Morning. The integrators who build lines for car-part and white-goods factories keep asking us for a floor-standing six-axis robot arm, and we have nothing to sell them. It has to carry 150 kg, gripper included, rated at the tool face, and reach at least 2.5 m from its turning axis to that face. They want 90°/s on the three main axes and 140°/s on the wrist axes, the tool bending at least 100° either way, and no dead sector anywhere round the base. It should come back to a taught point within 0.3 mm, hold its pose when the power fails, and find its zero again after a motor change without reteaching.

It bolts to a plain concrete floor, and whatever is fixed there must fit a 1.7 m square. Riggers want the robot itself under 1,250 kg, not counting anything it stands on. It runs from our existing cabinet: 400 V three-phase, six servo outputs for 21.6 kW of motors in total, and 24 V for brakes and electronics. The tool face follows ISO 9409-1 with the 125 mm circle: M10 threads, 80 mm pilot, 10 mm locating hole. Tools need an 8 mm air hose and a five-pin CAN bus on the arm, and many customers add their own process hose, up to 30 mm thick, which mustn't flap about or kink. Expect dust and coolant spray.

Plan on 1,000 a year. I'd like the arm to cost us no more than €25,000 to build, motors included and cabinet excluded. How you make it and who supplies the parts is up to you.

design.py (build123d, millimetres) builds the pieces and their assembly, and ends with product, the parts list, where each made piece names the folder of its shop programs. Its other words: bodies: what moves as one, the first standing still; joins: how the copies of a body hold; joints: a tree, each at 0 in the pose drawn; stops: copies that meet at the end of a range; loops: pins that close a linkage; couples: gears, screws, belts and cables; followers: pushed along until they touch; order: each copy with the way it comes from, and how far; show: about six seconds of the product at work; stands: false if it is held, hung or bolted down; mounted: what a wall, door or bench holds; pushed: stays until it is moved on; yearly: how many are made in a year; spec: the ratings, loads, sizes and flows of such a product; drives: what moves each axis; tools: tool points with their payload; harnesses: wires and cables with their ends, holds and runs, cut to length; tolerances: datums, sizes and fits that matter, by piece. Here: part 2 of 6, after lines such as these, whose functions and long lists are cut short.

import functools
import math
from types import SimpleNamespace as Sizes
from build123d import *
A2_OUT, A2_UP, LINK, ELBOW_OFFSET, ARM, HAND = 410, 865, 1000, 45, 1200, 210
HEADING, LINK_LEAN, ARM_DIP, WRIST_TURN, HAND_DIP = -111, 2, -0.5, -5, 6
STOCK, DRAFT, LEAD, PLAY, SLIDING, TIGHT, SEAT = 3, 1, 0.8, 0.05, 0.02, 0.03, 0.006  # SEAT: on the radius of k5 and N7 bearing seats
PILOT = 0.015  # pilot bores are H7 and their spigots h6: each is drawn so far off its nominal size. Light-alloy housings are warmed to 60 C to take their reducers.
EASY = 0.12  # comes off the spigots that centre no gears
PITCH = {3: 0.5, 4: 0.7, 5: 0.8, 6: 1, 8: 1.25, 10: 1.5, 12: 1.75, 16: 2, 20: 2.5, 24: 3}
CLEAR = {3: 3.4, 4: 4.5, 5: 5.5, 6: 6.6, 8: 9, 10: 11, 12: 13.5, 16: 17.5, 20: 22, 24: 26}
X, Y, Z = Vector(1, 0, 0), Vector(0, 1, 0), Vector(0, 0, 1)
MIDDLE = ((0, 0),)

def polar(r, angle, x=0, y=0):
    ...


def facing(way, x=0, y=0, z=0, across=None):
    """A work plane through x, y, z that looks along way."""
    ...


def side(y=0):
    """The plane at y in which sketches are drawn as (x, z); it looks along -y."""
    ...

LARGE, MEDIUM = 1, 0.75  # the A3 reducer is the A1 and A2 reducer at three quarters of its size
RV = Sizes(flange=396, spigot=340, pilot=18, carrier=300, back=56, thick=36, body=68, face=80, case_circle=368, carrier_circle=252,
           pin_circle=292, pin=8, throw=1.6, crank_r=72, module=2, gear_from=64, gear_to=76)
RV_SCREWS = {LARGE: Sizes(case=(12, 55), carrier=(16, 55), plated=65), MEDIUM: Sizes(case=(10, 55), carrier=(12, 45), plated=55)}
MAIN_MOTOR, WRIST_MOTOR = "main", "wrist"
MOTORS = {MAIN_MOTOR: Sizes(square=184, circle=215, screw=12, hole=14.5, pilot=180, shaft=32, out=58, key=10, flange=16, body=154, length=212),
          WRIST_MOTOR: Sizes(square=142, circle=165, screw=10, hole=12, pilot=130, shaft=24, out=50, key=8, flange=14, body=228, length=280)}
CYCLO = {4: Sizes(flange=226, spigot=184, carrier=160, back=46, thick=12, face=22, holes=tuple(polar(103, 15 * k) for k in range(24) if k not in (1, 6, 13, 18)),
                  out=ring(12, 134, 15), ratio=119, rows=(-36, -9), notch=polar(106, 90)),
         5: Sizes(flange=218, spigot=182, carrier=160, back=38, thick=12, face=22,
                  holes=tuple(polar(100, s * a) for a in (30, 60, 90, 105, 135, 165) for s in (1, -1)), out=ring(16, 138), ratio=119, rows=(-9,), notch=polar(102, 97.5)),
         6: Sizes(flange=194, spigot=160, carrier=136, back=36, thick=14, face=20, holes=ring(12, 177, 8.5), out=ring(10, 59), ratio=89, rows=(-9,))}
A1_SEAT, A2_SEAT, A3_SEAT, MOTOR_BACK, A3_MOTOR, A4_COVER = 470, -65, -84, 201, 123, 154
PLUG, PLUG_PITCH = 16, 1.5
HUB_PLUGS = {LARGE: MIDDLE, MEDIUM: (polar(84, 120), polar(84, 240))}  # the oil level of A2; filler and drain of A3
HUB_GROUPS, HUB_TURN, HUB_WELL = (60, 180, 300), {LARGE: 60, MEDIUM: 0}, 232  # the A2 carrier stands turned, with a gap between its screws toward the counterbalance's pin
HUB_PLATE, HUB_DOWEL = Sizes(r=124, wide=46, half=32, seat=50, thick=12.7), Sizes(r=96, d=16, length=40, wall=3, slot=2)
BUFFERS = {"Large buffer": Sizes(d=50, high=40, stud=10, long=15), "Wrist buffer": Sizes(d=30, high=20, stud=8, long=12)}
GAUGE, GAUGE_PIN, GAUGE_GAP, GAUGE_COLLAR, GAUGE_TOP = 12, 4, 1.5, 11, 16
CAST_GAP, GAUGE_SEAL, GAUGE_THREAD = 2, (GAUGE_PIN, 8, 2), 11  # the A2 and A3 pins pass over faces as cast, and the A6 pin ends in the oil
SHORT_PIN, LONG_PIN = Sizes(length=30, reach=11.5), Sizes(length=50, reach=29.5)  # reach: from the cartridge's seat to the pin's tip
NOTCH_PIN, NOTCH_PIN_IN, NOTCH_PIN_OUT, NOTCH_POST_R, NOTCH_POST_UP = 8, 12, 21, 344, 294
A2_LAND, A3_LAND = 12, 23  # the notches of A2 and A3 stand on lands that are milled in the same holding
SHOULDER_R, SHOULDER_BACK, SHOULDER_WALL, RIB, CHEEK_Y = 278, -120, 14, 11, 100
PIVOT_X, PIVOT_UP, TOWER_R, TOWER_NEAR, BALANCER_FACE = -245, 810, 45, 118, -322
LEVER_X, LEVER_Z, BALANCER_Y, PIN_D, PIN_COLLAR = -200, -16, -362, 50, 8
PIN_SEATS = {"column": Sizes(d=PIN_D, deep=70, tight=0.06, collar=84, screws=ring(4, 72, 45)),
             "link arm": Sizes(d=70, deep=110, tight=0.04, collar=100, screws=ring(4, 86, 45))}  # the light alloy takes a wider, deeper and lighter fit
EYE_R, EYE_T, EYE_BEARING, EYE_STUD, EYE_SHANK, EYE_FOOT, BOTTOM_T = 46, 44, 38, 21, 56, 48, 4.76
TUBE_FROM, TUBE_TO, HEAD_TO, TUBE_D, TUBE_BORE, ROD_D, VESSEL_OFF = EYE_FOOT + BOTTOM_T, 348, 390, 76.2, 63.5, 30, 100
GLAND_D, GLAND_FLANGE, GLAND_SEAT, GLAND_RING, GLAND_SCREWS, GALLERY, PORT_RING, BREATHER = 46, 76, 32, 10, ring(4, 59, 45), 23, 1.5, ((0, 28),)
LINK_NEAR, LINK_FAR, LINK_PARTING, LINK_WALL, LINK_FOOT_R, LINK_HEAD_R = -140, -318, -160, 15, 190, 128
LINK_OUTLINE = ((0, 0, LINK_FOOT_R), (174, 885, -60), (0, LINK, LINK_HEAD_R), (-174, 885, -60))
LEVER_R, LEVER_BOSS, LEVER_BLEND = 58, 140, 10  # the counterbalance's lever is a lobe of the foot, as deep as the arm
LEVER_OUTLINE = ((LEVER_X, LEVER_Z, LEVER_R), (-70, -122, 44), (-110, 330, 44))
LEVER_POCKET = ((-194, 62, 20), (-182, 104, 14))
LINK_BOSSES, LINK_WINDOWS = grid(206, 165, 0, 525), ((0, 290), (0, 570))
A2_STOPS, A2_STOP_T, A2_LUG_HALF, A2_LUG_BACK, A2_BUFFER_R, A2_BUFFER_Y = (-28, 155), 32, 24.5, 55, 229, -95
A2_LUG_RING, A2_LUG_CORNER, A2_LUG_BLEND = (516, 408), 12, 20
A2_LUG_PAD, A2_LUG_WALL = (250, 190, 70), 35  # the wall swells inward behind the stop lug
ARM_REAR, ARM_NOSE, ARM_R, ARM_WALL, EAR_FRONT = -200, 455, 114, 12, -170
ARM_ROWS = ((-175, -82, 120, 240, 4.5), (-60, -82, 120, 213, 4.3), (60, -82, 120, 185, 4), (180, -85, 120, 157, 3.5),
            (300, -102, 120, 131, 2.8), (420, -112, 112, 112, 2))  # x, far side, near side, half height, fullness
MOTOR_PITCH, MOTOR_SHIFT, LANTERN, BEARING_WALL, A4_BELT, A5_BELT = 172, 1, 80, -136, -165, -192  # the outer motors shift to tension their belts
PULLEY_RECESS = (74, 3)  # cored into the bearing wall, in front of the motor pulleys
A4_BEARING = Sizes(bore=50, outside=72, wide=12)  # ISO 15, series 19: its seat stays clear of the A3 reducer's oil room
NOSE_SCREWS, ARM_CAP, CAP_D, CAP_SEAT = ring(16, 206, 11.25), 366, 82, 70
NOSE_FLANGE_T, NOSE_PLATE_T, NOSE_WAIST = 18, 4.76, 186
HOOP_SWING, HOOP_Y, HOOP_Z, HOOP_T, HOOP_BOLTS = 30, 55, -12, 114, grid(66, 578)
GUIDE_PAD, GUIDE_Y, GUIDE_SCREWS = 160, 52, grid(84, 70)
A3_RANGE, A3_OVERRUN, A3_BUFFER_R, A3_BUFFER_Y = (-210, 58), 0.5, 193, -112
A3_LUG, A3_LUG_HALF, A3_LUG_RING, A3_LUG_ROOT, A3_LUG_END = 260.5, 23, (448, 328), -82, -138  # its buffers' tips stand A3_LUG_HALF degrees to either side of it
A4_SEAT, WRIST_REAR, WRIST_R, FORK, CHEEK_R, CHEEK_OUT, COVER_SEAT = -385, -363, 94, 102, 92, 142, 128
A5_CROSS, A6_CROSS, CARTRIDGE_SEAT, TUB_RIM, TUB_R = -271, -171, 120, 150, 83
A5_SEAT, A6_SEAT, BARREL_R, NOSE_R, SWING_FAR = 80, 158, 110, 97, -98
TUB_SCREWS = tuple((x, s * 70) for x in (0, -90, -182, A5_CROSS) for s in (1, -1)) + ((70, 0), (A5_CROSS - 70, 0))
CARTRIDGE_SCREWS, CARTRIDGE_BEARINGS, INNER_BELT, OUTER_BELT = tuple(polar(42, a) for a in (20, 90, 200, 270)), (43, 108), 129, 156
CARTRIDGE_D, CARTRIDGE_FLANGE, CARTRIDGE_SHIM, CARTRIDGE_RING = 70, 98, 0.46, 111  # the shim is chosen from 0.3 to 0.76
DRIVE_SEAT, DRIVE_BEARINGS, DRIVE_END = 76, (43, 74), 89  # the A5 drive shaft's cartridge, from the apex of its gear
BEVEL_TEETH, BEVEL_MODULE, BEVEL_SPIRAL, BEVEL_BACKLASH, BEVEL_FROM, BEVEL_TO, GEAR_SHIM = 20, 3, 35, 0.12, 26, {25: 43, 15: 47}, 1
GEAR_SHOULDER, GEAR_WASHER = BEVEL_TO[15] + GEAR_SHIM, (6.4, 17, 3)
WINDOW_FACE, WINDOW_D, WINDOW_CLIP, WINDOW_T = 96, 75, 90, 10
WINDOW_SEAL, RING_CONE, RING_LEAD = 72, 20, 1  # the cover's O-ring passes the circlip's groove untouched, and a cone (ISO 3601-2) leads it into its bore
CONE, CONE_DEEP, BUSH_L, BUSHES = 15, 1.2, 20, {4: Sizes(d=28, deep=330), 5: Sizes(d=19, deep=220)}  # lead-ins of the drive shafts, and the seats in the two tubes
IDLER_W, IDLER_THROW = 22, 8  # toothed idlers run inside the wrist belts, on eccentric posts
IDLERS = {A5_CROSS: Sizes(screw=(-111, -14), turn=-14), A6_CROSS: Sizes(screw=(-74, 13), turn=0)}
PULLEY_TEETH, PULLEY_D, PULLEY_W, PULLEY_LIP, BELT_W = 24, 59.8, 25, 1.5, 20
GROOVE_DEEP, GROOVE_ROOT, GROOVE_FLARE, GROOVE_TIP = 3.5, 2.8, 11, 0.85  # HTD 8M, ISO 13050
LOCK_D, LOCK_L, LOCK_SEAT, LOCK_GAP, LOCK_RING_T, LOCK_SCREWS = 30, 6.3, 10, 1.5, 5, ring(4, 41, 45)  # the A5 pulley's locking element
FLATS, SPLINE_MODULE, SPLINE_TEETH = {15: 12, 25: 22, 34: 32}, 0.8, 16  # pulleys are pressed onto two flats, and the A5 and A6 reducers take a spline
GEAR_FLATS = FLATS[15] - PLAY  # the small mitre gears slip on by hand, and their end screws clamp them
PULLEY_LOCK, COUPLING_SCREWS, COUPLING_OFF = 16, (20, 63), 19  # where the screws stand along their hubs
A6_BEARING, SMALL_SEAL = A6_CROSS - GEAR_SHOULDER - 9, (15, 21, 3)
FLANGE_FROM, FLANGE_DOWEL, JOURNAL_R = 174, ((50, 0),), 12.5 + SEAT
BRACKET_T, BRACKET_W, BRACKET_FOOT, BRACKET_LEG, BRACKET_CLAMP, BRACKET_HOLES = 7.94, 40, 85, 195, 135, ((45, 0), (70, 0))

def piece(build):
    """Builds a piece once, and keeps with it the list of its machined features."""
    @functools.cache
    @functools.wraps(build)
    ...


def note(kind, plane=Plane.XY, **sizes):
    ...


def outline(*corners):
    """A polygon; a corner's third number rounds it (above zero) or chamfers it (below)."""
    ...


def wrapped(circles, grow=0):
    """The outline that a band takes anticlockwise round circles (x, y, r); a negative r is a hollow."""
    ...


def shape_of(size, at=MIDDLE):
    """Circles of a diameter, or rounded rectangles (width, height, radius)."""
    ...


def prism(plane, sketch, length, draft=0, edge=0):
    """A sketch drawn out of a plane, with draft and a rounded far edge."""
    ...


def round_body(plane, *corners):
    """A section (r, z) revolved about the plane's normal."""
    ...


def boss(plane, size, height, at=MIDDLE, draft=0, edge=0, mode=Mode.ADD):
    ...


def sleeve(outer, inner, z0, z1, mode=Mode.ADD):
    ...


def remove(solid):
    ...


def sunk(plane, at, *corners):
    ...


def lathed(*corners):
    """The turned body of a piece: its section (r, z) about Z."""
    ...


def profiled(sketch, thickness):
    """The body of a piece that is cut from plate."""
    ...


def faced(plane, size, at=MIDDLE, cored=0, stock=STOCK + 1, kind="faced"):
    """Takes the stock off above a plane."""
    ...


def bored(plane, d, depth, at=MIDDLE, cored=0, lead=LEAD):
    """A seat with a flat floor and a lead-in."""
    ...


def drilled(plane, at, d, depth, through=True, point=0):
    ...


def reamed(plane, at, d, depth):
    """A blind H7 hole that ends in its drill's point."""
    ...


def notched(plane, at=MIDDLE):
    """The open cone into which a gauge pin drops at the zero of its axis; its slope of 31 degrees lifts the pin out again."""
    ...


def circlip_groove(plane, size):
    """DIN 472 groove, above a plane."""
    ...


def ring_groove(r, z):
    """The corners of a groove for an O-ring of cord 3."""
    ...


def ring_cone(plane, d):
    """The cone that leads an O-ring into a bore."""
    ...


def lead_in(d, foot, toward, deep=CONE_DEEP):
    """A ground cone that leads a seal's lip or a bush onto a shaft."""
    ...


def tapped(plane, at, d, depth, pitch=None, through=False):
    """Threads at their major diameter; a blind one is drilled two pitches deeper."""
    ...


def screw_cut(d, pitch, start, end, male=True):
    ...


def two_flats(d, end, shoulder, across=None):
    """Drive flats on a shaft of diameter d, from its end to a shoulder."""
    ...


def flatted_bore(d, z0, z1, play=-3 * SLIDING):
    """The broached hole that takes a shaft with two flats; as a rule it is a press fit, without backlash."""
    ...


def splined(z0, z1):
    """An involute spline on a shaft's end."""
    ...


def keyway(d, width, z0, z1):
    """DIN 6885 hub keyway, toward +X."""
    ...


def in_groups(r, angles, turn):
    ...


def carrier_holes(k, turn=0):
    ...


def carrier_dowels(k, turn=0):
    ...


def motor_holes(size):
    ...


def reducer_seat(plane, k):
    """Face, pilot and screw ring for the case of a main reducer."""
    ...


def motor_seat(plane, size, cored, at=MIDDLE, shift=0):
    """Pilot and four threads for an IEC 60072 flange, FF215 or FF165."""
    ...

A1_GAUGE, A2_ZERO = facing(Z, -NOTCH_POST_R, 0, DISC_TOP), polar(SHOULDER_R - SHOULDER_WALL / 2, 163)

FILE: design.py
@piece
def make_gland():
    """Guides the rod and carries its seal and wiper. It goes in after welding, and comes out to renew them."""
    top, r, bore, groove = HEAD_TO - TUBE_TO, (GLAND_D - PLAY) / 2, (ROD_D + TIGHT) / 2, GLAND_D / 2 - 2.4
    with BuildPart() as gland:
        lathed((bore, 3, -1), (r, 3, -1), (r, GLAND_RING - 2), (groove, GLAND_RING - 2), (groove, GLAND_RING + 2), (r, GLAND_RING + 2), (r, GLAND_SEAT),
               (GLAND_FLANGE / 2, GLAND_SEAT, -0.5), (GLAND_FLANGE / 2, top, -0.5), (19, top, -0.5), (19, top - 5), (bore, top - 5))
        sleeve(40, 0, GLAND_SEAT - 8, GLAND_SEAT, Mode.SUBTRACT)
        note("recess", d=40, z0=GLAND_SEAT - 8, z1=GLAND_SEAT)
        drilled(Plane.XY.offset(top), GLAND_SCREWS, 11, 6, through=False)
        drilled(Plane.XY.offset(top - 6), GLAND_SCREWS, CLEAR[6], 4)
    return gland.part


def balancer_span():
    """From the pivot to the link arm's pin, in the column's frame."""
    return (Pos(A2_OUT, 0, A2_UP) * Rot(0, LINK_LEAN, 0) * Pos(LEVER_X, 0, LEVER_Z)).position - Vector(PIVOT_X, 0, PIVOT_UP)


ROD_LENGTH, ROD_GROUND = 346, ROD_D - 0.07  # its chrome brings the rod up to f7
BAND_GROOVE, SEAL_GROOVE = (30.2, 2.5, 8.1), (27, 12, 20)  # floor, from, to


@piece
def make_piston_rod():
    """z = 0 is the shoulder on which the eye seats."""
    piston, rod = (TUBE_BORE - 0.5) / 2, ROD_GROUND / 2
    grooves = [(r, z - ROD_LENGTH) for floor, z0, z1 in (BAND_GROOVE, SEAL_GROOVE) for r, z in ((piston, z0), (floor, z0), (floor, z1), (piston, z1))]
    with BuildPart() as part:
        lathed((0, -ROD_LENGTH), (piston, -ROD_LENGTH, -0.5), *grooves, (piston, 24 - ROD_LENGTH, -1), (rod, 24 - ROD_LENGTH), (rod, -4), (rod - 1, 0),
               (10.8, 0), (10.8, 3), (12, 3), (12, EYE_STUD, -1), (0, EYE_STUD))
        screw_cut(24, 1.5, EYE_STUD, 3)
    return part.part


# ================================================================ link arm (origin on A2)
LINK_CLAMP = facing(-Y, 14, LINK_FAR - 4, 416, across=X.rotate(Axis.Y, 145))
LINK_CLIP = facing(-Y, 0, LINK_FAR - 4, 770, across=X.rotate(Axis.Y, 30))
LINK_JIG_HOLES = ((0, -177), polar(155, 150, 0, LINK), polar(155, 180, 0, LINK))
HUB_FLOORS, HORN_WEB = {LARGE: -175, MEDIUM: -170}, 24
HORN_HIGH = 66  # the arm's flank passes over the horn, and both are left as cast
A2_GAUGE = facing(-Y, A2_ZERO[0], SHOULDER_BACK - CAST_GAP - LONG_PIN.reach, A2_ZERO[1])
A3_GAUGE = facing(Y, -66, -59, -274)  # on the arm
A3_NOTCH = Plane(Pos(0, 0, LINK + ELBOW_OFFSET) * A3_GAUGE.offset(-LONG_PIN.reach - CAST_GAP).location)


def a2_buffer_seat(way):
    """On a flank of the stop lug, so that the buffer meets the column's lug squarely."""
    back = A2_LUG_BACK + (A2_BUFFER_Y - LINK_PARTING) * math.tan(math.radians(DRAFT))
    return Plane(Rot(0, way * A2_LUG_HALF, 0) * facing((X * way).rotate(Axis.Z, way * DRAFT), -way * back, A2_BUFFER_Y, A2_BUFFER_R, across=Z).location)


@functools.cache
def link_arm_skin():
    far, near = side(LINK_PARTING), facing(Y, y=LINK_PARTING)
    flipped = lambda sketch: sketch.mirror(Plane.XZ)
    first, last = A3_LUG + A3_LUG_HALF - A3_RANGE[0] + A3_OVERRUN - 360, A3_LUG - A3_LUG_HALF - A3_RANGE[1] - A3_OVERRUN
    horn = Pos(0, LINK) * ((shape_of(2 * A3_BUFFER_R + 52) - shape_of(2 * A3_BUFFER_R - 52)) & outline((0, 0), polar(300, first), polar(300, last)))  # A3 stop
    web = wrapped([(*polar(r, a, 0, LINK), 18) for r, a in ((204, first), (208, first + 15), (208, last - 15), (204, last), (100, 215), (100, 100))])
    apex = A2_LUG_BACK / math.sin(math.radians(A2_LUG_HALF))
    with BuildSketch() as lug:  # A2 stop
        add((shape_of(A2_LUG_RING[0]) - shape_of(A2_LUG_RING[1])) & outline((0, apex), polar(300, 90 - A2_LUG_HALF, 0, apex), polar(300, 90 + A2_LUG_HALF, 0, apex)))
        fillet(lug.vertices().sort_by(Axis.Y)[:2], A2_LUG_CORNER)
    foot_well = wrapped(((8, 0, 163), (-40, 50, 110), (-40, -50, 110)))
    with BuildPart() as link:
        add(prism(far, wrapped(LINK_OUTLINE), LINK_PARTING - LINK_FAR, DRAFT, 14))
        remove(prism(Plane.YZ.offset(-250), outline((LINK_FAR - 20, 48), (LINK_FAR - 20, -220), (-186, -220), (-186, -124)), 500))
        add(prism(far, wrapped(LEVER_OUTLINE), LINK_PARTING - LINK_FAR, DRAFT, 6))
        remove(prism(Plane.YZ.offset(-300), outline((LINK_FAR - 1, -72), (LINK_FAR - 1, -220), (-190, -220), (-190, -170)), 290))
        add(prism(near, flipped(wrapped(LEVER_OUTLINE)), LINK_NEAR - 2 - LINK_PARTING, DRAFT, 12))
        add(prism(near, flipped(wrapped(LINK_OUTLINE)), LINK_NEAR - 2 - LINK_PARTING, DRAFT, 12))
        add(prism(far, web, HORN_WEB, DRAFT, 5))
        add(prism(near, flipped(web), 14, DRAFT))
        add(prism(near, flipped(horn), HORN_HIGH, DRAFT, 3))
        for k, up, well, blend in ((LARGE, 0, foot_well, LEVER_BLEND), (MEDIUM, LINK, shape_of(HUB_WELL), 3)):
            boss(near, RV.carrier * k + 18, LINK_NEAR + STOCK - LINK_PARTING, ((0, -up),), 3)
            remove(prism(facing(Y, 0, LINK_FAR - 2, up), well, HUB_FLOORS[k] - STOCK - LINK_FAR + 2, 1.5, blend))
        boss(far, LEVER_BOSS, LINK_PARTING - LINK_FAR, ((LEVER_X, LEVER_Z),), DRAFT, 12)
        boss(near, LEVER_BOSS, LINK_NEAR - 2 - LINK_PARTING, ((LEVER_X, -LEVER_Z),), DRAFT, 12)
        boss(side(LINK_FAR + 2), PIN_SEATS["link arm"].collar + 6, LINK_FAR + 2 - BALANCER_FACE + STOCK, ((LEVER_X, LEVER_Z),), 3)
        boss(near, 32, 25, [(x, -z) for x, z in LINK_BOSSES], 8)
        add(prism(near, flipped(lug.sketch), A2_BUFFER_Y + 25 - LINK_PARTING, DRAFT, 4))
        fillet(link.edges(Select.LAST).group_by(Axis.Y)[0], A2_LUG_BLEND)
        boss(near, 40, 34, ((135, -262),), 8, 5)
        ear = wrapped(((*A2_ZERO, 18), (A2_ZERO[0] + 50, A2_ZERO[1] - 14, 26)))
        add([prism(near, flipped(ear), 22, DRAFT), prism(far, ear, 2, DRAFT)])
        boss(near, A3_LAND, A3_NOTCH.origin.Y + STOCK - LINK_PARTING, ((A3_NOTCH.origin.X, -A3_NOTCH.origin.Z),), 1.5)
        boss(LINK_CLAMP.offset(-20), (80, 52, 10), 20 + STOCK, ((50, 0),), 3)
        boss(LINK_CLIP.offset(-10), (78, 38, 8), 10 + STOCK, draft=3)
    return link.part


@functools.cache
def link_arm_rooms():
    with BuildPart() as rooms:
        add(prism(side(LINK_NEAR - 2 - LINK_WALL), wrapped(LINK_OUTLINE, -LINK_WALL - 1) & outline((-200, 110), (200, 110), (200, 890), (-200, 890)),
                  LINK_NEAR - 2 - LINK_FAR - 2 * LINK_WALL))
        boss(side(), 372, 400, mode=Mode.SUBTRACT)
        boss(side(), HUB_WELL + 30, 400, ((0, LINK),), mode=Mode.SUBTRACT)
        fillet(rooms.edges().filter_by(Axis.Y), 4)
        boss(side(LINK_NEAR - 2), A2_LUG_PAD, A2_LUG_WALL, ((0, A2_BUFFER_R),), 45, 10, Mode.SUBTRACT)
        boss(side(LINK_FAR + 20), CAP_SEAT - 4, 60, LINK_WINDOWS, DRAFT)
        add(prism(facing(Y, y=LINK_FAR - 20), wrapped(LEVER_POCKET).mirror(Plane.XZ), LINK_PARTING - 2 - LINK_FAR + 20, edge=6))
        add(round_body(facing(-Y, LEVER_X, LINK_PARTING, LEVER_Z), (0, -45), (20, -45), (22, -14), (22, 52), (32, 56), (32, 165), (30, 200), (0, 200)))
    return rooms.part


@piece
def make_link_arm():
    with BuildPart() as link:
        add(link_arm_skin())
        remove(link_arm_rooms())
        drilled(side(-190), LINK_JIG_HOLES, 6.8, 50)
        for k, up in ((LARGE, 0), (MEDIUM, LINK)):
            hub, screw, seat = facing(Y, 0, LINK_NEAR, up), RV_SCREWS[k].carrier[0], 5 if k == LARGE else 4
            faced(hub, RV.carrier * k + 24)
            bored(hub, RV.carrier * k + PILOT, seat)
            drilled(hub.offset(-seat), carrier_holes(k, HUB_TURN[k]), CLEAR[screw], 34)
            dowels = carrier_dowels(k, HUB_TURN[k])  # right through, to drive the dowels once the hub sits on its pilot; the hub plates lie over their rims
            bored(hub.offset(-seat), HUB_DOWEL.d, 34, dowels)
            tapped(hub.offset(-seat), HUB_PLUGS[k], PLUG, 34, PLUG_PITCH, through=True)
            plunges = in_groups(HUB_PLATE.r * k, range(-HUB_PLATE.half, HUB_PLATE.half + 1, 8), HUB_TURN[k])  # the plates' seats lie too deep for an end mill
            for at, d in ((plunges, HUB_PLATE.seat * k), (HUB_PLUGS[k] + dowels, 28)):
                drilled(facing(-Y, 0, HUB_FLOORS[k] - 6, up), at, d, 6, through=False)
        bosses, at = facing(Y, y=-137), [(x, -z) for x, z in LINK_BOSSES]
        faced(bosses, 48, at)
        tapped(bosses, at, 8, 13)
        for way in (1, -1):
            tapped(a2_buffer_seat(way), MIDDLE, 10, 19)
        drilled(A2_GAUGE.offset(12), MIDDLE, 24, 12, through=False)
        tapped(A2_GAUGE, MIDDLE, GAUGE, 14, through=True)
        faced(A3_NOTCH, 2 * A3_LAND)
        notched(A3_NOTCH)
        lever, pin = facing(-Y, LEVER_X, BALANCER_FACE, LEVER_Z), PIN_SEATS["link arm"]
        faced(lever, pin.collar + 18, cored=pin.d - 10)
        bored(lever, pin.d, pin.deep + 2, cored=42)
        tapped(lever, pin.screws, 6, 14)
        bored(side(LINK_FAR), CAP_SEAT, LINK_WALL, LINK_WINDOWS, CAP_SEAT - 8)
        faced(LINK_CLAMP, (88, 60, 12), ((50, 0),))
        tapped(LINK_CLAMP, BRACKET_HOLES, 8, 14)
        faced(LINK_CLIP, (86, 46, 10))
        tapped(LINK_CLIP, clamp_holes("small"), 6, 14)
    return link.part


@piece
def make_hub_plate(k):
    """Spreads the preload of four output screws over the link arm's light alloy."""
    with BuildSketch() as segment:
        with BuildLine(mode=Mode.PRIVATE):
            middle = CenterArc((0, 0), HUB_PLATE.r * k, HUB_GROUPS[0] - HUB_PLATE.half, 2 * HUB_PLATE.half)
        SlotArc(middle, HUB_PLATE.wide * k)
    with BuildPart() as plate:
        profiled(segment.sketch - shape_of(CLEAR[RV_SCREWS[k].carrier[0]], carrier_holes(k)[:4]), HUB_PLATE.thick)
    return plate.part


# ================================================================ arm
def arm_section(x, far, near, half, fullness):
    """A full oval across the arm; both halves lean in from the parting at y = 0."""
    edges = []
    for width in (near, far):
        lean, points = abs(width) * 0.025, []
        for k in range(13):
            c, s = math.cos(k * math.pi / 12), abs(math.sin(k * math.pi / 12))
            r = (abs(c) ** fullness + s ** fullness) ** (-1 / fullness)
            points.append(Vector(x, width * r * s * (0 < k < 12), (half - lean * r * s) * r * c))
        ways = [Vector(0, way * width, -lean) * 0.26 for way in (1, -1)]
        edges.append(Edge.make_spline(points, ways, parameters=list(range(13)), scale=False))
    return Wire(edges)


def arm_body(wall=0):
    return Solid.make_loft([arm_section(x, far + wall, near - wall, half - wall, n) for x, far, near, half, n in ARM_ROWS])


ELBOW = facing(Y, z=-ELBOW_OFFSET)
ALONG = facing(X)
ARM_CLIP = facing(Z, 300, -135, 72, across=Vector(0.8, 0.6, 0))
TOP_CLIP = facing(Z, 20, -10, 204, across=Vector(0.6, 0.8, 0))
BELT_WINDOWS = ((-166, 145), (-166, -145))  # to lead the motor belts on, and to measure their tension
ARM_JIG_HOLE = ((-102, -240),)
WRIST_MOTORS = ((0, MOTOR_PITCH), (0, 0), (0, -MOTOR_PITCH))


def a3_buffer_seat(way):
    """On an end of the stop lug, so that the buffer meets the link arm's horn squarely."""
    tip = A3_LUG + way * A3_LUG_HALF
    (x, z), (along, up) = polar(A3_BUFFER_R, tip, 0, -ELBOW_OFFSET), polar(way, tip + 90)
    return facing(Vector(along, 0, up), x, A3_BUFFER_Y, z, across=Y).offset(-BUFFERS["Large buffer"].high)


def a3_lug():
    """A web under the arm carries the gauge cartridge, and the wedge between the two A3 buffers."""
    apex = polar(BUFFERS["Large buffer"].high / math.sin(math.radians(A3_LUG_HALF)), A3_LUG)
    wedge = (shape_of(A3_LUG_RING[0]) - shape_of(A3_LUG_RING[1])) & outline(apex, *[polar(300, A3_LUG + way * A3_LUG_HALF, *apex) for way in (-1, 1)])
    with BuildPart() as lug:
        add(prism(side(A3_LUG_ROOT), Pos(0, -ELBOW_OFFSET) * wedge, A3_LUG_ROOT - A3_LUG_END))
        fillet(lug.edges().filter_by(Axis.Y), 4)
        add(prism(side(-36), outline((96, -150), (-122, -180), (-118, -262, 20), (-88, -292, 14), (-44, -292, 20), (24, -280, 14), (42, -215, 20)), -36 - A3_LUG_ROOT, edge=4))
        fillet(lug.faces().filter_by(Axis.Y).sort_by(Axis.Y)[1].inner_wires()[0].edges(), 5)
    return lug.part


@functools.cache
def arm_skin():
    ears = outline((-82, -236, 30), (-25, -246, 12), (-10, HOOP_Z - 310, 22), (132, HOOP_Z - 310, 36), (140, -175, 12), (122, -160, 12),
                   (122, 150, 12), (132, 165, 12), (128, HOOP_Z + 310, 30), (-10, HOOP_Z + 310, 22), (-25, 246, 12), (-82, 236, 30))
    with BuildPart() as arm:
        add(arm_body())
        boss(facing(Z, 285, GUIDE_Y, 70), (112, 108, 22), GUIDE_PAD + STOCK - 70, draft=3)
        fillet(arm.faces().sort_by(SortBy.AREA)[-1].inner_wires()[0].edges(), 12)
        add(round_body(ALONG, (0, 420), (ARM_R + 2, 420, 3), (ARM_R + 2, ARM_NOSE + STOCK), (0, ARM_NOSE + STOCK)))
        add(prism(ALONG.offset(ARM_REAR - STOCK), ears, EAR_FRONT - ARM_REAR + 2 * STOCK, edge=4))
        boss(ELBOW.offset(80), (192, 192, 24), A3_MOTOR + STOCK - 80, draft=2)
        boss(facing(-Y, 0, -20, -ELBOW_OFFSET), 308, -A3_SEAT + STOCK - 20, draft=DRAFT)
        boss(TOP_CLIP.offset(-30), (78, 40, 10), 30 + STOCK, draft=3)
        boss(facing(Z, *ARM_CLIP.origin).offset(-24), (72, 84, 8), 24, ((0, 11),))
        boss(facing(Y, ARM_CAP, 90), CAP_D + 8, 31, draft=4)
        boss(side(-62), PIN_D + 14, -A3_SEAT + STOCK - 62, BELT_WINDOWS, 2)
        add(a3_lug())
    return arm.part


@functools.cache
def arm_rooms():
    with BuildPart() as rooms:
        add(arm_body(ARM_WALL))
        boss(ALONG.offset(BEARING_WALL - STOCK), 600, 25, mode=Mode.SUBTRACT)
        boss(ALONG.offset(-180), 600, 10, mode=Mode.SUBTRACT)
        boss(ELBOW.offset(104), (192, 192, 24), 26, mode=Mode.SUBTRACT)
        boss(ELBOW.offset(90), 28, 20, motor_holes(MAIN_MOTOR), mode=Mode.SUBTRACT)
        boss(ELBOW.offset(-100), 304, 72, edge=10, mode=Mode.SUBTRACT)
        boss(facing(Z, 285, GUIDE_Y, 60), (44, 44, 12), 80, edge=10)
        boss(ALONG.offset(ARM_REAR + 8), (76, 2 * MOTOR_PITCH + 80, 37), BEARING_WALL - STOCK - ARM_REAR - 8)
        boss(ALONG.offset(BEARING_WALL - STOCK), *PULLEY_RECESS, WRIST_MOTORS[::2], edge=2)
        boss(ALONG.offset(ARM_REAR - 40), 96, 72, WRIST_MOTORS)
        boss(ALONG.offset(ARM_REAR), 96, BEARING_WALL - STOCK - ARM_REAR)
        boss(ALONG.offset(-150), A4_BEARING.outside - 2 * STOCK, 50)
        boss(ALONG.offset(410), 156, 90)
        add(round_body(ELBOW, (0, -120), (122, -120), (124.5, A3_SEAT - STOCK), (124.5, -40), (19, -40), (19, 60), (55, 60), (55, 126), (53, 160), (0, 160)))
        boss(facing(Y, ARM_CAP, 80), CAP_SEAT - 4, 80, draft=DRAFT)
        boss(side(-30), PIN_D - 2 * STOCK, 70, BELT_WINDOWS)
    return rooms.part


@piece
def make_arm():
    with BuildPart() as arm:
        add(arm_skin())
        remove(arm_rooms())
        drilled(side(A3_LUG_ROOT), ARM_JIG_HOLE, 6.8, 46)
        seat, motor, nose, rear = facing(-Y, 0, A3_SEAT, -ELBOW_OFFSET), ELBOW.offset(A3_MOTOR), ALONG.offset(ARM_NOSE), facing(-X, ARM_REAR)
        reducer_seat(seat, MEDIUM)
        bored(seat.offset(-44), 47, 8, cored=36)
        faced(motor, (200, 200, 24), cored=100)
        motor_seat(motor, MAIN_MOTOR, 104)
        cap = facing(Y, ARM_CAP, 119)
        faced(cap, CAP_D + 4, cored=60)
        bored(cap, CAP_SEAT, 14, cored=60)
        drilled(A3_GAUGE.offset(24), MIDDLE, 26, 24, through=False)
        tapped(A3_GAUGE, MIDDLE, GAUGE, 24, through=True)
        faced(side(A3_SEAT), PIN_D + 18, BELT_WINDOWS, 40)
        bored(side(A3_SEAT), PIN_D, 14, BELT_WINDOWS, 40)
        faced(nose, 2 * ARM_R + 12, cored=150)
        bored(nose, 176 + PILOT, 8, cored=150)
        tapped(nose, NOSE_SCREWS, 10, 25)
        faced(rear, (250, 660, 12), ((28, -HOOP_Z),))
        drilled(facing(-X, ARM_REAR, HOOP_Y, HOOP_Z), HOOP_BOLTS, CLEAR[16], EAR_FRONT + STOCK - ARM_REAR)
        drilled(ALONG.offset(EAR_FRONT + STOCK), ((40, -280),), 14, 12, through=False, point=4.2)
        motor_seat(rear, WRIST_MOTOR, 92)
        motor_seat(rear, WRIST_MOTOR, 92, WRIST_MOTORS[::2], MOTOR_SHIFT)
        wall, cored = facing(-X, BEARING_WALL), A4_BEARING.outside - 4 * STOCK
        faced(wall, 90, cored=cored)
        bored(wall, A4_BEARING.outside - 2 * SEAT, A4_BEARING.wide, cored=cored)
        pad = facing(Z, 285, GUIDE_Y, GUIDE_PAD)
        faced(pad, (116, 112, 22), stock=34)
        tapped(pad, GUIDE_SCREWS, 10, 19)
        faced(TOP_CLIP, (84, 46, 10), stock=34)
        for clip in (TOP_CLIP, ARM_CLIP):
            tapped(clip, clamp_holes("small"), 6, 14)
        for way in (1, -1):
            tapped(a3_buffer_seat(way), MIDDLE, 10, 19)
    return arm.part


HOOP_FOOT = facing(Vector(-math.cos(math.radians(HOOP_SWING)), 0, math.sin(math.radians(HOOP_SWING))), across=Y)

@functools.cache
def counterweight_casting():
    """Lies flat: x from the arm's ears toward the bar, y upright, z through its thickness."""
    parting = HOOP_T / 2 - 20
    sketch = outline((-70, 260, 24), (262, 260, 26), (262, -260, 26), (-70, -260, 24), (-70, -316, 24), (220, -320, 200), (356, -338, 60),
                     (436, 0, 1000), (356, 338, 60), (220, 320, 200), (-70, 316, 24))
    with BuildPart() as hoop:
        add(prism(facing(Z, z=parting), sketch, 20, DRAFT, 17))
        add(prism(facing(-Z, z=parting), sketch, HOOP_T - 20, DRAFT, 12))
        bay = outline((286, -296, 16), (338, -304, 24), (408, 0, 950), (338, 304, 24), (286, 296, 16))
        remove(prism(facing(Z, z=-HOOP_T / 2), bay, HOOP_T - 36, 2, 8))
        foot = lambda z: z * math.tan(math.radians(HOOP_SWING)) - 4
        remove(prism(side(400), outline((foot(-70), -70), (foot(parting), parting), (foot(parting) + 1, 70), (-100, 70), (-100, -70)), 800))
    return hoop.part


@piece
def make_counterweight():
    with BuildPart() as hoop:
        add(counterweight_casting())
        faced(HOOP_FOOT, (80, 170, 10), ((289, 0), (-289, 0)), stock=70)
        tapped(HOOP_FOOT, [(v, u) for u, v in HOOP_BOLTS], 16, 32)
    return hoop.part


LANTERN_PLUG = facing(X, 73, -COUPLING_OFF, LANTERN - COUPLING_SCREWS[1])  # closes the hole for the key that locks the coupling


@piece
def make_motor_lantern():
    """Sets the middle wrist motor back, so that its coupling clears both belts."""
    m = MOTORS[WRIST_MOTOR]
    with BuildPart() as lantern:
        add(motor_lantern_casting())
        top, under = Plane.XY.offset(LANTERN), facing(-Z, z=-4)
        faced(top, (m.square + 14, m.square + 14, 16), cored=80)
        bored(top, m.pilot + PILOT, 5, cored=80)
        faced(under, (m.square + 14, m.square + 14, 16), cored=80)
        sleeve(220, m.pilot - EASY, -4, 0, Mode.SUBTRACT)
        note("spigot", under, d=m.pilot - EASY, depth=4, wide=36)
        drilled(top, motor_holes(WRIST_MOTOR), CLEAR[m.screw], LANTERN + 8)
        tapped(LANTERN_PLUG, MIDDLE, PLUG, 36, PLUG_PITCH, through=True)
    return lantern.part


@functools.cache
def motor_lantern_casting():
    with BuildPart() as lantern:
        boss(Plane.XY.offset(-4 - STOCK), (145, 145, 14), LANTERN + 4 + 2 * STOCK, draft=DRAFT)
        add(round_body(Plane.XY, (0, -10), (44, -10), (44, 8), (58, 16, 6), (58, LANTERN - 22, 6), (44, LANTERN - 14), (44, 90), (0, 90)), mode=Mode.SUBTRACT)
    return lantern.part


# ================================================================ wrist drive train
def groove_flank():
    """Half of the belt groove on +X: the centres of its root and tip radii, and the points where root, flank and tip radius end."""
    root, along, across = Vector(PULLEY_D / 2 - GROOVE_DEEP + GROOVE_ROOT, 0), Vector(*polar(1, GROOVE_FLARE)), Vector(*polar(1, GROOVE_FLARE + 90))
    off = root.dot(across) + GROOVE_ROOT + GROOVE_TIP
    tip = across * off + along * math.sqrt((PULLEY_D / 2 - GROOVE_TIP) ** 2 - off ** 2)
    return root, tip, root + across * GROOVE_ROOT, tip - across * GROOVE_TIP, tip.normalized() * PULLEY_D / 2


def belt_grooves(z0, z1):
    root, _, low, high, crest = groove_flank()
    with BuildSketch() as groove:
        with BuildLine():
            mirror([Line(low, high), RadiusArc(high, crest, -GROOVE_TIP), Line(crest, (PULLEY_D, 0))], Plane.XZ)
            ThreePointArc(low, root - X * GROOVE_ROOT, (low.X, -low.Y))
        make_face()
    with PolarLocations(0, PULLEY_TEETH):
        remove(prism(Plane.XY.offset(min(z0, z1)), groove.sketch, abs(z1 - z0)))
    note("belt grooves", facing(Z if z1 > z0 else -Z, z=z1), depth=abs(z1 - z0))


def rim(flange, end):
    """A pulley's outside, from its flared flange to its open end."""
    lip = math.copysign(PULLEY_LIP, end - flange)
    return (33, flange), (33, flange + 0.7 * lip), (PULLEY_D / 2, flange + lip), (PULLEY_D / 2, end, -0.5)


@piece
def make_motor_pulley():
    hub, end = 27, 27 + PULLEY_W
    with BuildPart() as pulley:
        lathed((12, 0, -0.5), (22, 0, -0.5), (22, hub), *rim(hub, end), (12, end, -0.5))
        belt_grooves(hub + PULLEY_LIP, end)
        keyway(24, 8, 0, end)
        tapped(facing(-X, -22, 0, 18), MIDDLE, 8, 11, through=True)
    return pulley.part


@piece
def make_pulley(hub=0):
    """On a shaft of 25; with a hub, its belt runs that much further out."""
    end = hub + PULLEY_W
    with BuildPart() as pulley:
        lathed((10.5, 2.4), (12.9, 0), *([(18, 0, -0.5), (18, hub)] if hub else []), *rim(hub, end), (12.9, end), (10.5, end - 2.4))
        belt_grooves(hub + PULLEY_LIP, end)
        flatted_bore(25, 0, end)
    return pulley.part


@piece
def make_a5_pulley():
    """It slides onto the A5 drive shaft inside the arm. A locking element clamps it there, and lets go when the wrist is to come off."""
    bore = (25 + SLIDING) / 2
    with BuildPart() as pulley:
        lathed((LOCK_D / 2, 0, -0.5), *rim(0, PULLEY_W), (bore, PULLEY_W, -0.5), (bore, LOCK_SEAT), (LOCK_D / 2, LOCK_SEAT))
        belt_grooves(PULLEY_LIP, PULLEY_W)
        tapped(facing(-Z), LOCK_SCREWS, 5, 12)
    return pulley.part


@piece
def make_pressure_ring():
    """Its four screws drive the cones of the locking element together."""
    back, nose, r = -LOCK_GAP - LOCK_RING_T, LOCK_SEAT - LOCK_L, (LOCK_D - EASY) / 2
    with BuildPart() as part:
        lathed((12.6, back, -0.3), (25.5, back, -0.5), (25.5, -LOCK_GAP, -0.5), (r, -LOCK_GAP), (r, nose, -0.3), (12.6, nose, -0.3))
        drilled(facing(-Z, z=back), LOCK_SCREWS, CLEAR[5], LOCK_RING_T)
    return part.part


@piece
def make_a5_input_pulley():
    end = PULLEY_W + 5
    with BuildPart() as pulley:
        lathed((18.5 - SEAT, 0, -0.5), *rim(PULLEY_W, 0)[::-1], (14, PULLEY_W), (14, end, -0.5), (5.5, end), (5.5, 11), (16, 11), (16, 9), (18.5 - SEAT, 9))
        belt_grooves(PULLEY_W - PULLEY_LIP, 0)
        flatted_bore(15, 11, end)
    return pulley.part


@piece
def make_a4_pulley():
    """It slides onto its shaft while it is pressed into its bearing; a set screw on one flat takes up the play."""
    shoulder, end = BEARING_WALL - A4_BELT, 58
    with BuildPart() as pulley:
        lathed((21 - SEAT, 0, -0.5), *rim(PULLEY_W, 0)[::-1], (28, PULLEY_W), (28, shoulder), (25 + SEAT, shoulder), (25 + SEAT, end, -1), (15, end), (15, 12), (19, 12), (19, 9),
               (21 - SEAT, 9))
        belt_grooves(PULLEY_W - PULLEY_LIP, 0)
        flatted_bore(34, 12, end, SLIDING)
        tapped(facing(Y, 0, PULLEY_D / 2, PULLEY_LOCK), MIDDLE, 5, (PULLEY_D - FLATS[34]) / 2, through=True)
    return pulley.part


COLLARS = {15: Sizes(length=16, d=22, nose=20, tight=0.03), 25: Sizes(length=11, d=40, nose=32, tight=0.05)}
GEAR_END = BEVEL_FROM + 1  # a shaft ends short of the gear that its end screw clamps
SHAFTS = {4: Sizes(d=34, bar=34.925, wall=3.96, seat=0, start=A4_BELT + 14, end=ARM + A4_SEAT + 2, flats=(44, 26)),
          5: Sizes(d=25, bar=25.4, wall=4.1, seat=DRIVE_END + COLLARS[25].length - BEVEL_FROM, start=BEVEL_FROM, end=ARM + A5_CROSS - A5_BELT + 4, flats=(0, 0)),
          6: Sizes(d=15, bar=15.875, wall=0, seat=A6_CROSS - A6_BEARING + COLLARS[15].length - GEAR_END, start=GEAR_END, end=ARM + A6_CROSS + 148 + LANTERN,
                   flats=(GEAR_SHOULDER - GEAR_END, 0))}


def bush_seat(end, axis):
    """Deep in a tube: the bush passes a clearance bore, and is pressed into its seat down to a shoulder."""
    b = BUSHES[axis]
    drilled(end, MIDDLE, b.d + 0.5, b.deep - BUSH_L, through=False, point=0.3 * (b.d + 0.5))
    reamed(end, MIDDLE, b.d, b.deep)


@piece
def make_drive_shaft(axis):
    """The three shafts run through the arm, one inside the other. Each is located at one end and is free at the other, as the arm grows when it is warm."""
    s = SHAFTS[axis]
    bore = s.bar - 2 * s.wall if s.wall else 0
    first, last = facing(-Z, z=s.start), facing(Z, z=s.end)
    with BuildPart() as shaft:
        sleeve(s.d - SLIDING, bore, s.start, s.end)
        if s.seat:
            sleeve(s.d + 2 * SEAT, bore, s.start, s.start + s.seat)
        for end, length in ((s.start, s.flats[0]), (s.end, -s.flats[1])):
            if length:
                two_flats(s.d, end, end + length, GEAR_FLATS if axis == 6 else None)
        lead_in(s.d, s.start, 1, CONE_DEEP / 3 if s.seat else CONE_DEEP)
        lead_in(s.d, s.end, -1)
        if s.wall:
            bush_seat(last, axis)
        if axis == 4:  # the flats run out in necks, so that the cover's seal and the input's O-ring meet no step
            for toward in (1, -1):
                lead_in(s.d, s.start + s.flats[0], toward)
                lead_in(s.d, s.end - s.flats[1], toward)
        elif axis == 5:
            bush_seat(first, axis)
            reamed(first, MIDDLE, *SMALL_SEAL[1:])
        else:
            tapped(first, MIDDLE, 6, 16)
    return shaft.part


@piece
def make_shaft_collar(shaft):
    """Shrunk onto a drive shaft as the shoulder of its bearing and gear: the shafts are too long for the lathe"""
    c = COLLARS[shaft]
    bore = (shaft - c.tight) / 2 + SEAT
    with BuildPart() as collar:
        lathed((bore, 0, -0.3), (c.d / 2, 0, (c.nose - c.d) / 2), (c.d / 2, c.length, -1), (bore, c.length, -0.3))
    return collar.part


def bevel_plane(size=1):
    """Square to the pitch cone in the middle of the first tooth gap; its y points out of the gap."""
    r = size * BEVEL_MODULE * BEVEL_TEETH / 2
    return Plane((r, 0, r), x_dir=-Y, z_dir=(1, 0, 1))


def tooth_gap(size):
    """Between two involutes on the back cone; the pressure angle is 20 degrees square to the tooth."""
    back_r, pressure = BEVEL_MODULE * BEVEL_TEETH / math.sqrt(2), math.atan(math.tan(math.radians(20)) / math.cos(math.radians(BEVEL_SPIRAL)))
    base, flank = back_r * math.cos(pressure), []
    for height in (-1.05, -0.8, -0.4, 0, 0.5, 1.05):
        r, relief = back_r + height * BEVEL_MODULE, 0.03 * height ** 2
        roll = math.acos(base / r)
        half = ((math.pi * BEVEL_MODULE + BEVEL_BACKLASH) / 4 + relief) / back_r + math.tan(roll) - roll - math.tan(pressure) + pressure
        flank.append(Vector(*polar(r, 90 - math.degrees(half), 0, -back_r)) * size)
    with BuildSketch() as gap:
        with BuildLine():
            mirror(Spline(flank), Plane.YZ)
            for corner in (flank[0], flank[-1]):
                Line(corner, (-corner.X, corner.Y))
        make_face()
    return bevel_plane(size) * gap.face()


SPIRAL_RATE = math.sqrt(2) * math.tan(math.radians(BEVEL_SPIRAL))
MESH_LEAD = 2 * math.pi * BEVEL_FROM * 2 / SPIRAL_RATE  # a gear turns with this lead as it slides into mesh


@functools.cache
def spiral_crown():
    """The toothed part of a right-hand mitre gear."""
    sections = [Rot(0, 0, -math.degrees(SPIRAL_RATE * math.log(size))) * tooth_gap(size) for size in (0.66, 0.76, 0.86, 0.96, 1.06)]
    with BuildPart() as crown:
        add(round_body(Plane.XY, (0, BEVEL_FROM), (17.2, BEVEL_FROM), (22.9, 20.3), (31.8, 28.2), (24, 36), (0, 36)))
        with PolarLocations(0, BEVEL_TEETH):
            remove(Solid.make_loft([section.outer_wire() for section in sections]))
    return crown.part


@piece
def make_mitre_gear(shaft, hand):
    """One of a bought pair with spiral teeth, case-hardened and ground. The origin is the apex of its cones.
    On shafts of 25 it is shrunk on at the bench; on those of 15 it slides onto two flats."""
    nose, end, crown = shaft / 2 + 3, BEVEL_TO[shaft], spiral_crown()
    bore, lead = (shrink_bore(shaft) / 2, 0.5) if shaft == 25 else (5.5, 2.5)
    with BuildPart() as gear:
        add(crown if hand == "right" else crown.mirror(Plane.XZ.rotated((0, 0, 90 / BEVEL_TEETH))))
        add(round_body(Plane.XY, (0, 36), (18, 36), (18, 41.5, -0.5), (nose, 41.5), (nose, end), (0, end)))
        sunk(Plane.XY, MIDDLE, (0, BEVEL_FROM), (bore, BEVEL_FROM), (bore, end - lead), (bore + lead, end), (0, end))
        if shaft == 15:
            flatted_bore(shaft, BEVEL_FROM, end, TIGHT)
    return gear.part


def shrink_bore(shaft):
    return 0.999 * shaft


@piece
def make_gear_spacer():
    """Between the A5 drive shaft's bearings: its gear is shrunk on against this stack, with a collar behind."""
    start, end = DRIVE_BEARINGS[0] + 15, DRIVE_BEARINGS[1]
    with BuildPart() as spacer:
        lathed((12.55, start, -0.2), (15.5, start, -0.2), (15.5, end, -0.2), (12.55, end, -0.2))
    return spacer.part


@piece
def make_idler_post(belt):
    """A pin wrench turns it about its screw until the belt is tight."""
    seat, end, screw = belt + PULLEY_LIP, belt + PULLEY_LIP + IDLER_W, ((-IDLER_THROW, 0),)
    with BuildPart() as post:
        lathed((0, CARTRIDGE_SEAT), (19, CARTRIDGE_SEAT, -0.5), (19, seat - 1, -0.5), (16.5, seat - 1), (16.5, seat), (15 + SEAT, seat), (15 + SEAT, end, -0.5), (0, end))
        foot, stem = facing(-Z, -IDLER_THROW, 0, CARTRIDGE_SEAT), seat - 2.2 - CARTRIDGE_SEAT
        remove(prism(foot.offset(-stem), shape_of(60) - shape_of(20), stem))
        note("spigot", foot, d=20, depth=stem, wide=8)
        drilled(Plane.XY.offset(end), screw, 10.2, end - CARTRIDGE_SEAT)
        drilled(Plane.XY.offset(end), ((6, 8), (6, -8)), 4, 6, through=False, point=1.2)
    return post.part


@piece
def make_idler_pulley():
    r, seat = PULLEY_D / 2, 21 - SEAT
    with BuildPart() as pulley:
        lathed((seat, 0, -0.3), (r, 0, -0.5), (r, IDLER_W, -0.5), (seat, IDLER_W, -0.3), (seat, IDLER_W - 7), (19.5, IDLER_W - 7), (19.5, 7), (seat, 7))
        belt_grooves(-0.2, IDLER_W)
    return pulley.part


@piece
def make_cross_shaft(hollow=False):
    """The hollow one lies on A5: the A5 input shaft runs through it, and the A5 input pulley on its round end."""
    (inner, outer), r, end = CARTRIDGE_BEARINGS, (25 - SLIDING) / 2, OUTER_BELT if hollow else OUTER_BELT + 6
    _, seal, wide = SMALL_SEAL
    rest = [(10 + SEAT, end), (10 + SEAT, end + 9, -0.5), (8, end + 9), (8, BEVEL_FROM + wide), (seal / 2, BEVEL_FROM + wide), (seal / 2, BEVEL_FROM, -0.3)]
    with BuildPart() as shaft:
        lathed((JOURNAL_R, BEVEL_FROM, -0.5), (JOURNAL_R, inner + 12), (15, inner + 12), (15, outer), (JOURNAL_R, outer), (JOURNAL_R, outer + 12), (r, outer + 12),
               (r, end - 2), (r - 1, end), *(rest if hollow else [(0, end), (0, BEVEL_FROM)]))
        two_flats(25, end, INNER_BELT)
    return shaft.part


@piece
def make_cartridge():
    """Carries a cross shaft and the seals that keep the oil from the belts; the one on A5 is also the swing housing's journal."""
    (inner, outer), r, seat, under, top = CARTRIDGE_BEARINGS, (CARTRIDGE_D - SLIDING) / 2, 23.5 - SEAT, CARTRIDGE_SEAT + CARTRIDGE_SHIM, CARTRIDGE_SEAT + 8
    with BuildPart() as cartridge:
        lathed((seat, inner, -0.5), (r - 2, inner), (r, inner + 6), *ring_groove(r, CARTRIDGE_RING), (r, under), (CARTRIDGE_FLANGE / 2, under, -0.5), (CARTRIDGE_FLANGE / 2, top, -0.5),
               (seat, top, -0.5), (seat, outer), (21, outer), (21, inner + 12), (seat, inner + 12))
        drilled(Plane.XY.offset(top), CARTRIDGE_SCREWS, CLEAR[6], 8)
    return cartridge.part


@piece
def make_drive_cartridge():
    """Carries the A5 drive shaft, whose gear passes through the cartridge's bore in the wrist body."""
    (inner, outer), r, seat, under, top = DRIVE_BEARINGS, (CARTRIDGE_D - SLIDING) / 2, 26 - SEAT, DRIVE_SEAT + CARTRIDGE_SHIM, DRIVE_SEAT + 8
    with BuildPart() as cartridge:
        lathed((seat, inner, -0.5), (r, inner, -1), (r, under), (CARTRIDGE_FLANGE / 2, under, -0.5), (CARTRIDGE_FLANGE / 2, top, -0.5), (33, top), (33, DRIVE_END, -0.5),
               (seat, DRIVE_END, -0.5), (seat, outer), (23, outer), (23, inner + 15), (seat, inner + 15))
        drilled(Plane.XY.offset(top), CARTRIDGE_SCREWS, CLEAR[6], 8)
    return cartridge.part


@piece
def make_cartridge_shim():
    """Under a cartridge's flange, where it sets the mesh and is changed with four screws."""
    with BuildPart() as shim:
        profiled(shape_of(CARTRIDGE_FLANGE) - shape_of(CARTRIDGE_D + 0.4) - shape_of(CLEAR[6], CARTRIDGE_SCREWS), CARTRIDGE_SHIM)
    return shim.part


SPLINE_R, SPLINE_NECK = SPLINE_MODULE * (SPLINE_TEETH + 2) / 2, 5.25  # the hob runs out into the neck


@piece
def make_a5_input_shaft():
    r, end = (15 - SLIDING) / 2, OUTER_BELT + PULLEY_W + 5
    with BuildPart() as shaft:
        lathed((0, -72), (SPLINE_R, -72, -0.5), (SPLINE_R, -50), (SPLINE_NECK, -50), (SPLINE_NECK, -38), (r, -30), (r, end, -2), (0, end))
        splined(-72, -50)
        two_flats(15, end, OUTER_BELT + 11)
    return shaft.part


@piece
def make_a6_input_shaft():
    with BuildPart() as shaft:
        lathed((0, GEAR_END), (7.5 + SEAT, GEAR_END, -0.5), (7.5 + SEAT, GEAR_SHOULDER), (JOURNAL_R, GEAR_SHOULDER, -0.5), (JOURNAL_R, GEAR_SHOULDER + 12), (15, GEAR_SHOULDER + 12),
               (15, 110), (JOURNAL_R, 110), (JOURNAL_R, 122, -0.5), (SPLINE_NECK, 122), (SPLINE_NECK, 136), (SPLINE_R, 136), (SPLINE_R, 150, -0.5), (0, 150))
        splined(136, 150)
        two_flats(15, GEAR_END, GEAR_SHOULDER - 0.5, GEAR_FLATS)
        tapped(facing(-Z, z=GEAR_END), MIDDLE, 6, 16)
    return shaft.part


@piece
def make_reducer_cover():
    """Closes the A4 reducer behind its output screws, and carries the seal on the A4 shaft."""
    r = A4_COVER / 2 + PLAY
    with BuildPart() as cover:
        lathed((23, 0, -0.5), (r, 0, -0.5), (r, 7, -0.5), (23, 7, -0.5))
    return cover.part


# ================================================================ wrist housings
A4_REAR = ARM_NOSE - ARM
GAUGE_OFF = NOTCH_PIN_OUT + GAUGE_GAP + SHORT_PIN.reach
A4_GAUGE, A6_GAUGE = facing(X, A4_SEAT + GAUGE_OFF, *CYCLO[4].notch), facing(Y, 138, NOSE_R + 2)
A6_GAUGE_SEAL = A6_GAUGE.offset(-GAUGE_THREAD - 2 * PITCH[GAUGE])  # on the floor of the cartridge's hole
A5_GAUGE = facing(Y, CYCLO[5].notch[0], A5_SEAT + GAUGE_OFF, -CYCLO[5].notch[1])
WRIST_PLUGS = [facing(Z.rotate(Axis.X, a), x).offset(WRIST_R) for x, a in ((-296, -146), (-255, 0))]  # the oil goes in at one and out at the other
SWING_PLUGS = [facing(X.rotate(Axis.Y, a), across=Y).offset(BARREL_R + 1) for a in (180, -140)]  # the first also lets a driver reach the A6 input gear's screw
GEAR_PLUG, WINDOW = facing(X, -119.5), facing(Y, A5_CROSS, WINDOW_CLIP)  # the plug does the same for the A6 drive gear
A6_SPARE, A5_BUFFERS = ((0, -24),), [facing(X.rotate(Axis.Y, -30 * s), -173, 0, 62 * s, across=Y) for s in (1, -1)]


@functools.cache
def a4_housing_skin():
    return round_body(ALONG, (0, A4_REAR - 11), (ARM_R, A4_REAR - 7), (ARM_R, A4_REAR + NOSE_FLANGE_T + 2), (92, A4_REAR + NOSE_FLANGE_T + 3), (92, A4_REAR + 75, 20), (ARM_R, A4_REAR + 107, 14),
                      (ARM_R, A4_SEAT + 2), (0, A4_SEAT + 6))


@functools.cache
def a4_housing_room():
    return round_body(ALONG, (0, A4_REAR - 62), (81, A4_REAR - 58), (81, A4_REAR + 78, 20), (103, A4_REAR + 110, 14), (103, A4_SEAT - 62, 10),
                      (89, A4_SEAT - 40), (89, A4_SEAT + 54), (0, A4_SEAT + 58))


@piece
def make_a4_housing():
    r = CYCLO[4]
    with BuildPart() as housing:
        add(a4_housing_skin())
        remove(a4_housing_room())
        front, rear = ALONG.offset(A4_SEAT), facing(-X, A4_REAR - 5)
        faced(front, 2 * ARM_R + 10, cored=170)
        bored(front, r.spigot + PILOT, r.back + 1, cored=174)
        tapped(front, r.holes, 8, 26)
        bored(front, NOTCH_PIN, NOTCH_PIN_IN, (r.notch,), lead=0)
        faced(rear, 2 * ARM_R + 10, cored=156)
        remove(round_body(ALONG, (88 - EASY / 2, A4_REAR - 5), (120, A4_REAR - 5), (120, A4_REAR), (88 - EASY / 2, A4_REAR)))
        note("spigot", rear, d=176 - EASY, depth=5, wide=28)
        remove(prism(ALONG.offset(A4_REAR + NOSE_FLANGE_T), shape_of(240) - shape_of(NOSE_WAIST), 6))
        note("back faced", rear, depth=NOSE_FLANGE_T + 5, reach=NOSE_WAIST, through=0)
        drilled(rear.offset(-5), NOSE_SCREWS, CLEAR[10], NOSE_FLANGE_T + 3)
    return housing.part


@piece
def make_nose_plate():
    """A quarter of the steel ring that spreads the preload of the wrist's screws over the A4 housing's flange."""
    quarter = outline((0.4, 0.4), (ARM_R, 0.4), (ARM_R, ARM_R), (0.4, ARM_R))
    with BuildPart() as plate:
        profiled((shape_of(2 * ARM_R) - shape_of(NOSE_WAIST + 0.6) - shape_of(10.5, NOSE_SCREWS[:4])) & quarter, NOSE_PLATE_T)
    return plate.part


def tub_outline(r):
    return wrapped(((A5_CROSS, 0, r), (0, 0, r)))


@functools.cache
def wrist_body_skin():
    cheek = wrapped(((0, 0, CHEEK_R), (-230, CHEEK_R - 24, 20), (-230, 24 - CHEEK_R, 20)))
    with BuildPart() as body:
        add(prism(facing(Y), cheek, CHEEK_OUT, DRAFT, 9))
        remove(prism(Plane.XY.offset(-100), outline((-130, CHEEK_OUT + 10), (-270, CHEEK_OUT + 10), (-270, 30)), 200))
        add(prism(side(), cheek, FORK + 1, DRAFT))
        add(round_body(ALONG, (0, -260), (70, -260), (176, -122, 60), (176, 100), (0, 100)), mode=Mode.INTERSECT)
        add(prism(side(), tub_outline(TUB_R), TUB_RIM + STOCK, DRAFT))
        add(round_body(ALONG, (0, WRIST_REAR - 9), (WRIST_R, WRIST_REAR - 5), (WRIST_R, -215, 60), (70, -185), (0, -185)))
        boss(facing(Y, A5_CROSS, 60), WINDOW_D + 20, WINDOW_FACE + STOCK - 60, draft=4)
        add(prism(A4_GAUGE.offset(-10), wrapped(((0, 0, 12), (0, -34, 22))), 10))
        # the fork: room for the swing housing to turn 120 degrees each way
        gap = outline((200, -120), (200, 120), (-188, 120), (-119, 0), (-188, -120)) + shape_of(240)
        remove(prism(side(FORK + 2), gap, 2 * FORK + 3))
        for seat in A5_BUFFERS:
            boss(seat, 38, 20, draft=-6, mode=Mode.SUBTRACT)
        boss(side(FORK + 2), 168, 2 + STOCK)
        add(prism(A5_GAUGE.offset(-10), wrapped(((0, 0, 12), (4, -34, 22))), 10))
        remove(prism(facing(Y, y=-TUB_RIM - STOCK), tub_outline(60), TUB_RIM - CARTRIDGE_SEAT, 2, 4))
    return body.part


@functools.cache
def wrist_body_rooms():
    with BuildPart() as rooms:
        add(prism(side(56), outline((-326, -56, 40), (-233, -60, 10), (-233, 60, 10), (-326, 56, 40)), 156))
        add(prism(side(62), outline((-216, -62, 6), (-202, -62, 5), (-182, -32, 20), (-136, -12, 8), (-136, 12, 8), (-182, 32, 20), (-202, 62, 5), (-216, 62, 6)), 162))
        boss(ALONG.offset(-236), (56, 22, 8), 24, ((10, 42), (10, -42)))
        boss(side(-43), 92, 70, ((A5_CROSS, 0), (A6_CROSS, 0)), mode=Mode.SUBTRACT)
        boss(side(40), 72, 83, ((A6_CROSS, 0),))
        boss(side(-30), 66, 130, ((A5_CROSS, 0), (A6_CROSS, 0)), 0.7)
        boss(side(-90), 66, 70, draft=0.7)
        boss(facing(Y, y=90), 96, 85, draft=DRAFT)
        boss(facing(Y, A5_CROSS, 40), CAP_SEAT - 4, 95, draft=DRAFT)
        add(round_body(ALONG, (0, -412), (32, -410), (32, -320), (0, -320)))
    return rooms.part


@piece
def make_wrist_body():
    shafts = ((A5_CROSS, 0), (A6_CROSS, 0))
    with BuildPart() as body:
        add(wrist_body_skin())
        remove(wrist_body_rooms())
        rear, cheek, floor = facing(-X, WRIST_REAR - 3), facing(Y, y=CHEEK_OUT), side(-CARTRIDGE_SEAT)
        faced(side(-TUB_RIM), (450, 176, 86), ((A5_CROSS / 2, 0),))
        tapped(side(-TUB_RIM), TUB_SCREWS, 6, 14)
        faced(floor, CARTRIDGE_FLANGE + 1, shafts + MIDDLE, cored=60)
        bored(floor, CARTRIDGE_D, 78, shafts, cored=60)
        bored(floor, CARTRIDGE_D, 18, cored=60)
        tapped(floor, [(x + u, v) for x, _ in shafts + MIDDLE for u, v in CARTRIDGE_SCREWS], 6, 14)
        idlers = [idler.screw for idler in IDLERS.values()]
        drilled(floor.offset(4), idlers, 28, 4, through=False)
        tapped(floor, idlers, 10, 17, through=True)
        bored(cheek, 164, CHEEK_OUT - COVER_SEAT, cored=90)
        bored(facing(Y, y=COVER_SEAT), 100, COVER_SEAT - FORK + STOCK, cored=90)
        boss(side(FORK), 172, 6, mode=Mode.SUBTRACT)
        note("back faced", cheek, depth=CHEEK_OUT - FORK, reach=172, through=100)
        drilled(facing(Y, y=COVER_SEAT), CYCLO[5].out, CLEAR[8], COVER_SEAT - FORK)
        window = facing(Y, A5_CROSS, WINDOW_FACE)
        faced(window, WINDOW_D + 20, cored=60)
        bored(window, WINDOW_D, WINDOW_FACE - WINDOW_CLIP, cored=60)
        bored(WINDOW, WINDOW_SEAL, WINDOW_T, cored=60, lead=0)
        ring_cone(WINDOW, WINDOW_SEAL)
        circlip_groove(WINDOW, WINDOW_D)
        faced(rear, 2 * WRIST_R + 8, cored=36, stock=7)
        bored(rear, CYCLO[4].carrier + PILOT, 3, cored=36)
        tapped(rear.offset(-3), CYCLO[4].out, 8, 25)
        drive_seat = facing(-X, A5_CROSS - DRIVE_SEAT)
        bored(rear.offset(-3), CARTRIDGE_FLANGE + 1, A5_CROSS - DRIVE_SEAT - WRIST_REAR, cored=60)
        bored(drive_seat, CARTRIDGE_D, 28, cored=60)
        tapped(drive_seat, CARTRIDGE_SCREWS, 6, 14)
        bored(facing(-X, -233), 32 - 2 * SEAT, 233 + A6_BEARING + 9, lead=0)
        drilled(facing(-X, A6_BEARING + 9), MIDDLE, 26, 4)
        circlip_groove(facing(-X, A6_BEARING), 32)
        tapped(GEAR_PLUG, MIDDLE, PLUG, 17, PLUG_PITCH, through=True)
        for plug in WRIST_PLUGS:
            tapped(plug, MIDDLE, PLUG, 15, PLUG_PITCH)
            drilled(plug.offset(-18), MIDDLE, 12, 19)
        for gauge in (facing(-X, *A4_GAUGE.offset(-10).origin), A5_GAUGE):
            tapped(gauge, MIDDLE, GAUGE, 10, through=True)
        for seat in A5_BUFFERS:
            tapped(seat, MIDDLE, 8, 14)
    return body.part


@piece
def make_wrist_cover():
    """Closes the window through which the A5 mesh is read. It lies between a shoulder and a circlip, and an O-ring seals it."""
    r = (WINDOW_SEAL - EASY) / 2
    with BuildPart() as cover:
        lathed((0, -WINDOW_T), (r, -WINDOW_T, -0.5), *ring_groove(r, -WINDOW_T / 2), (r, 0, -0.3), (29, 0), (29, WINDOW_FACE - WINDOW_CLIP, -1), (0, WINDOW_FACE - WINDOW_CLIP))
    return cover.part


@functools.cache
def side_cover_casting():
    with BuildPart() as cover:
        add(prism(Plane.XY.offset(-STOCK), tub_outline(TUB_R - 2.5), 10 + STOCK, 2, 2))
        add(prism(Plane.XY, tub_outline(63), 47, 3, 16))
        remove(prism(Plane.XY.offset(-STOCK), tub_outline(58.5), 41 + STOCK, 3, 10))
    return cover.part


@piece
def make_side_cover():
    with BuildPart() as cover:
        add(side_cover_casting())
        faced(facing(-Z), (450, 176, 86), ((A5_CROSS / 2, 0),))
        drilled(facing(-Z), TUB_SCREWS, CLEAR[6], 10)
        drilled(Plane.XY.offset(10), TUB_SCREWS, 12, 1, through=False)
    return cover.part
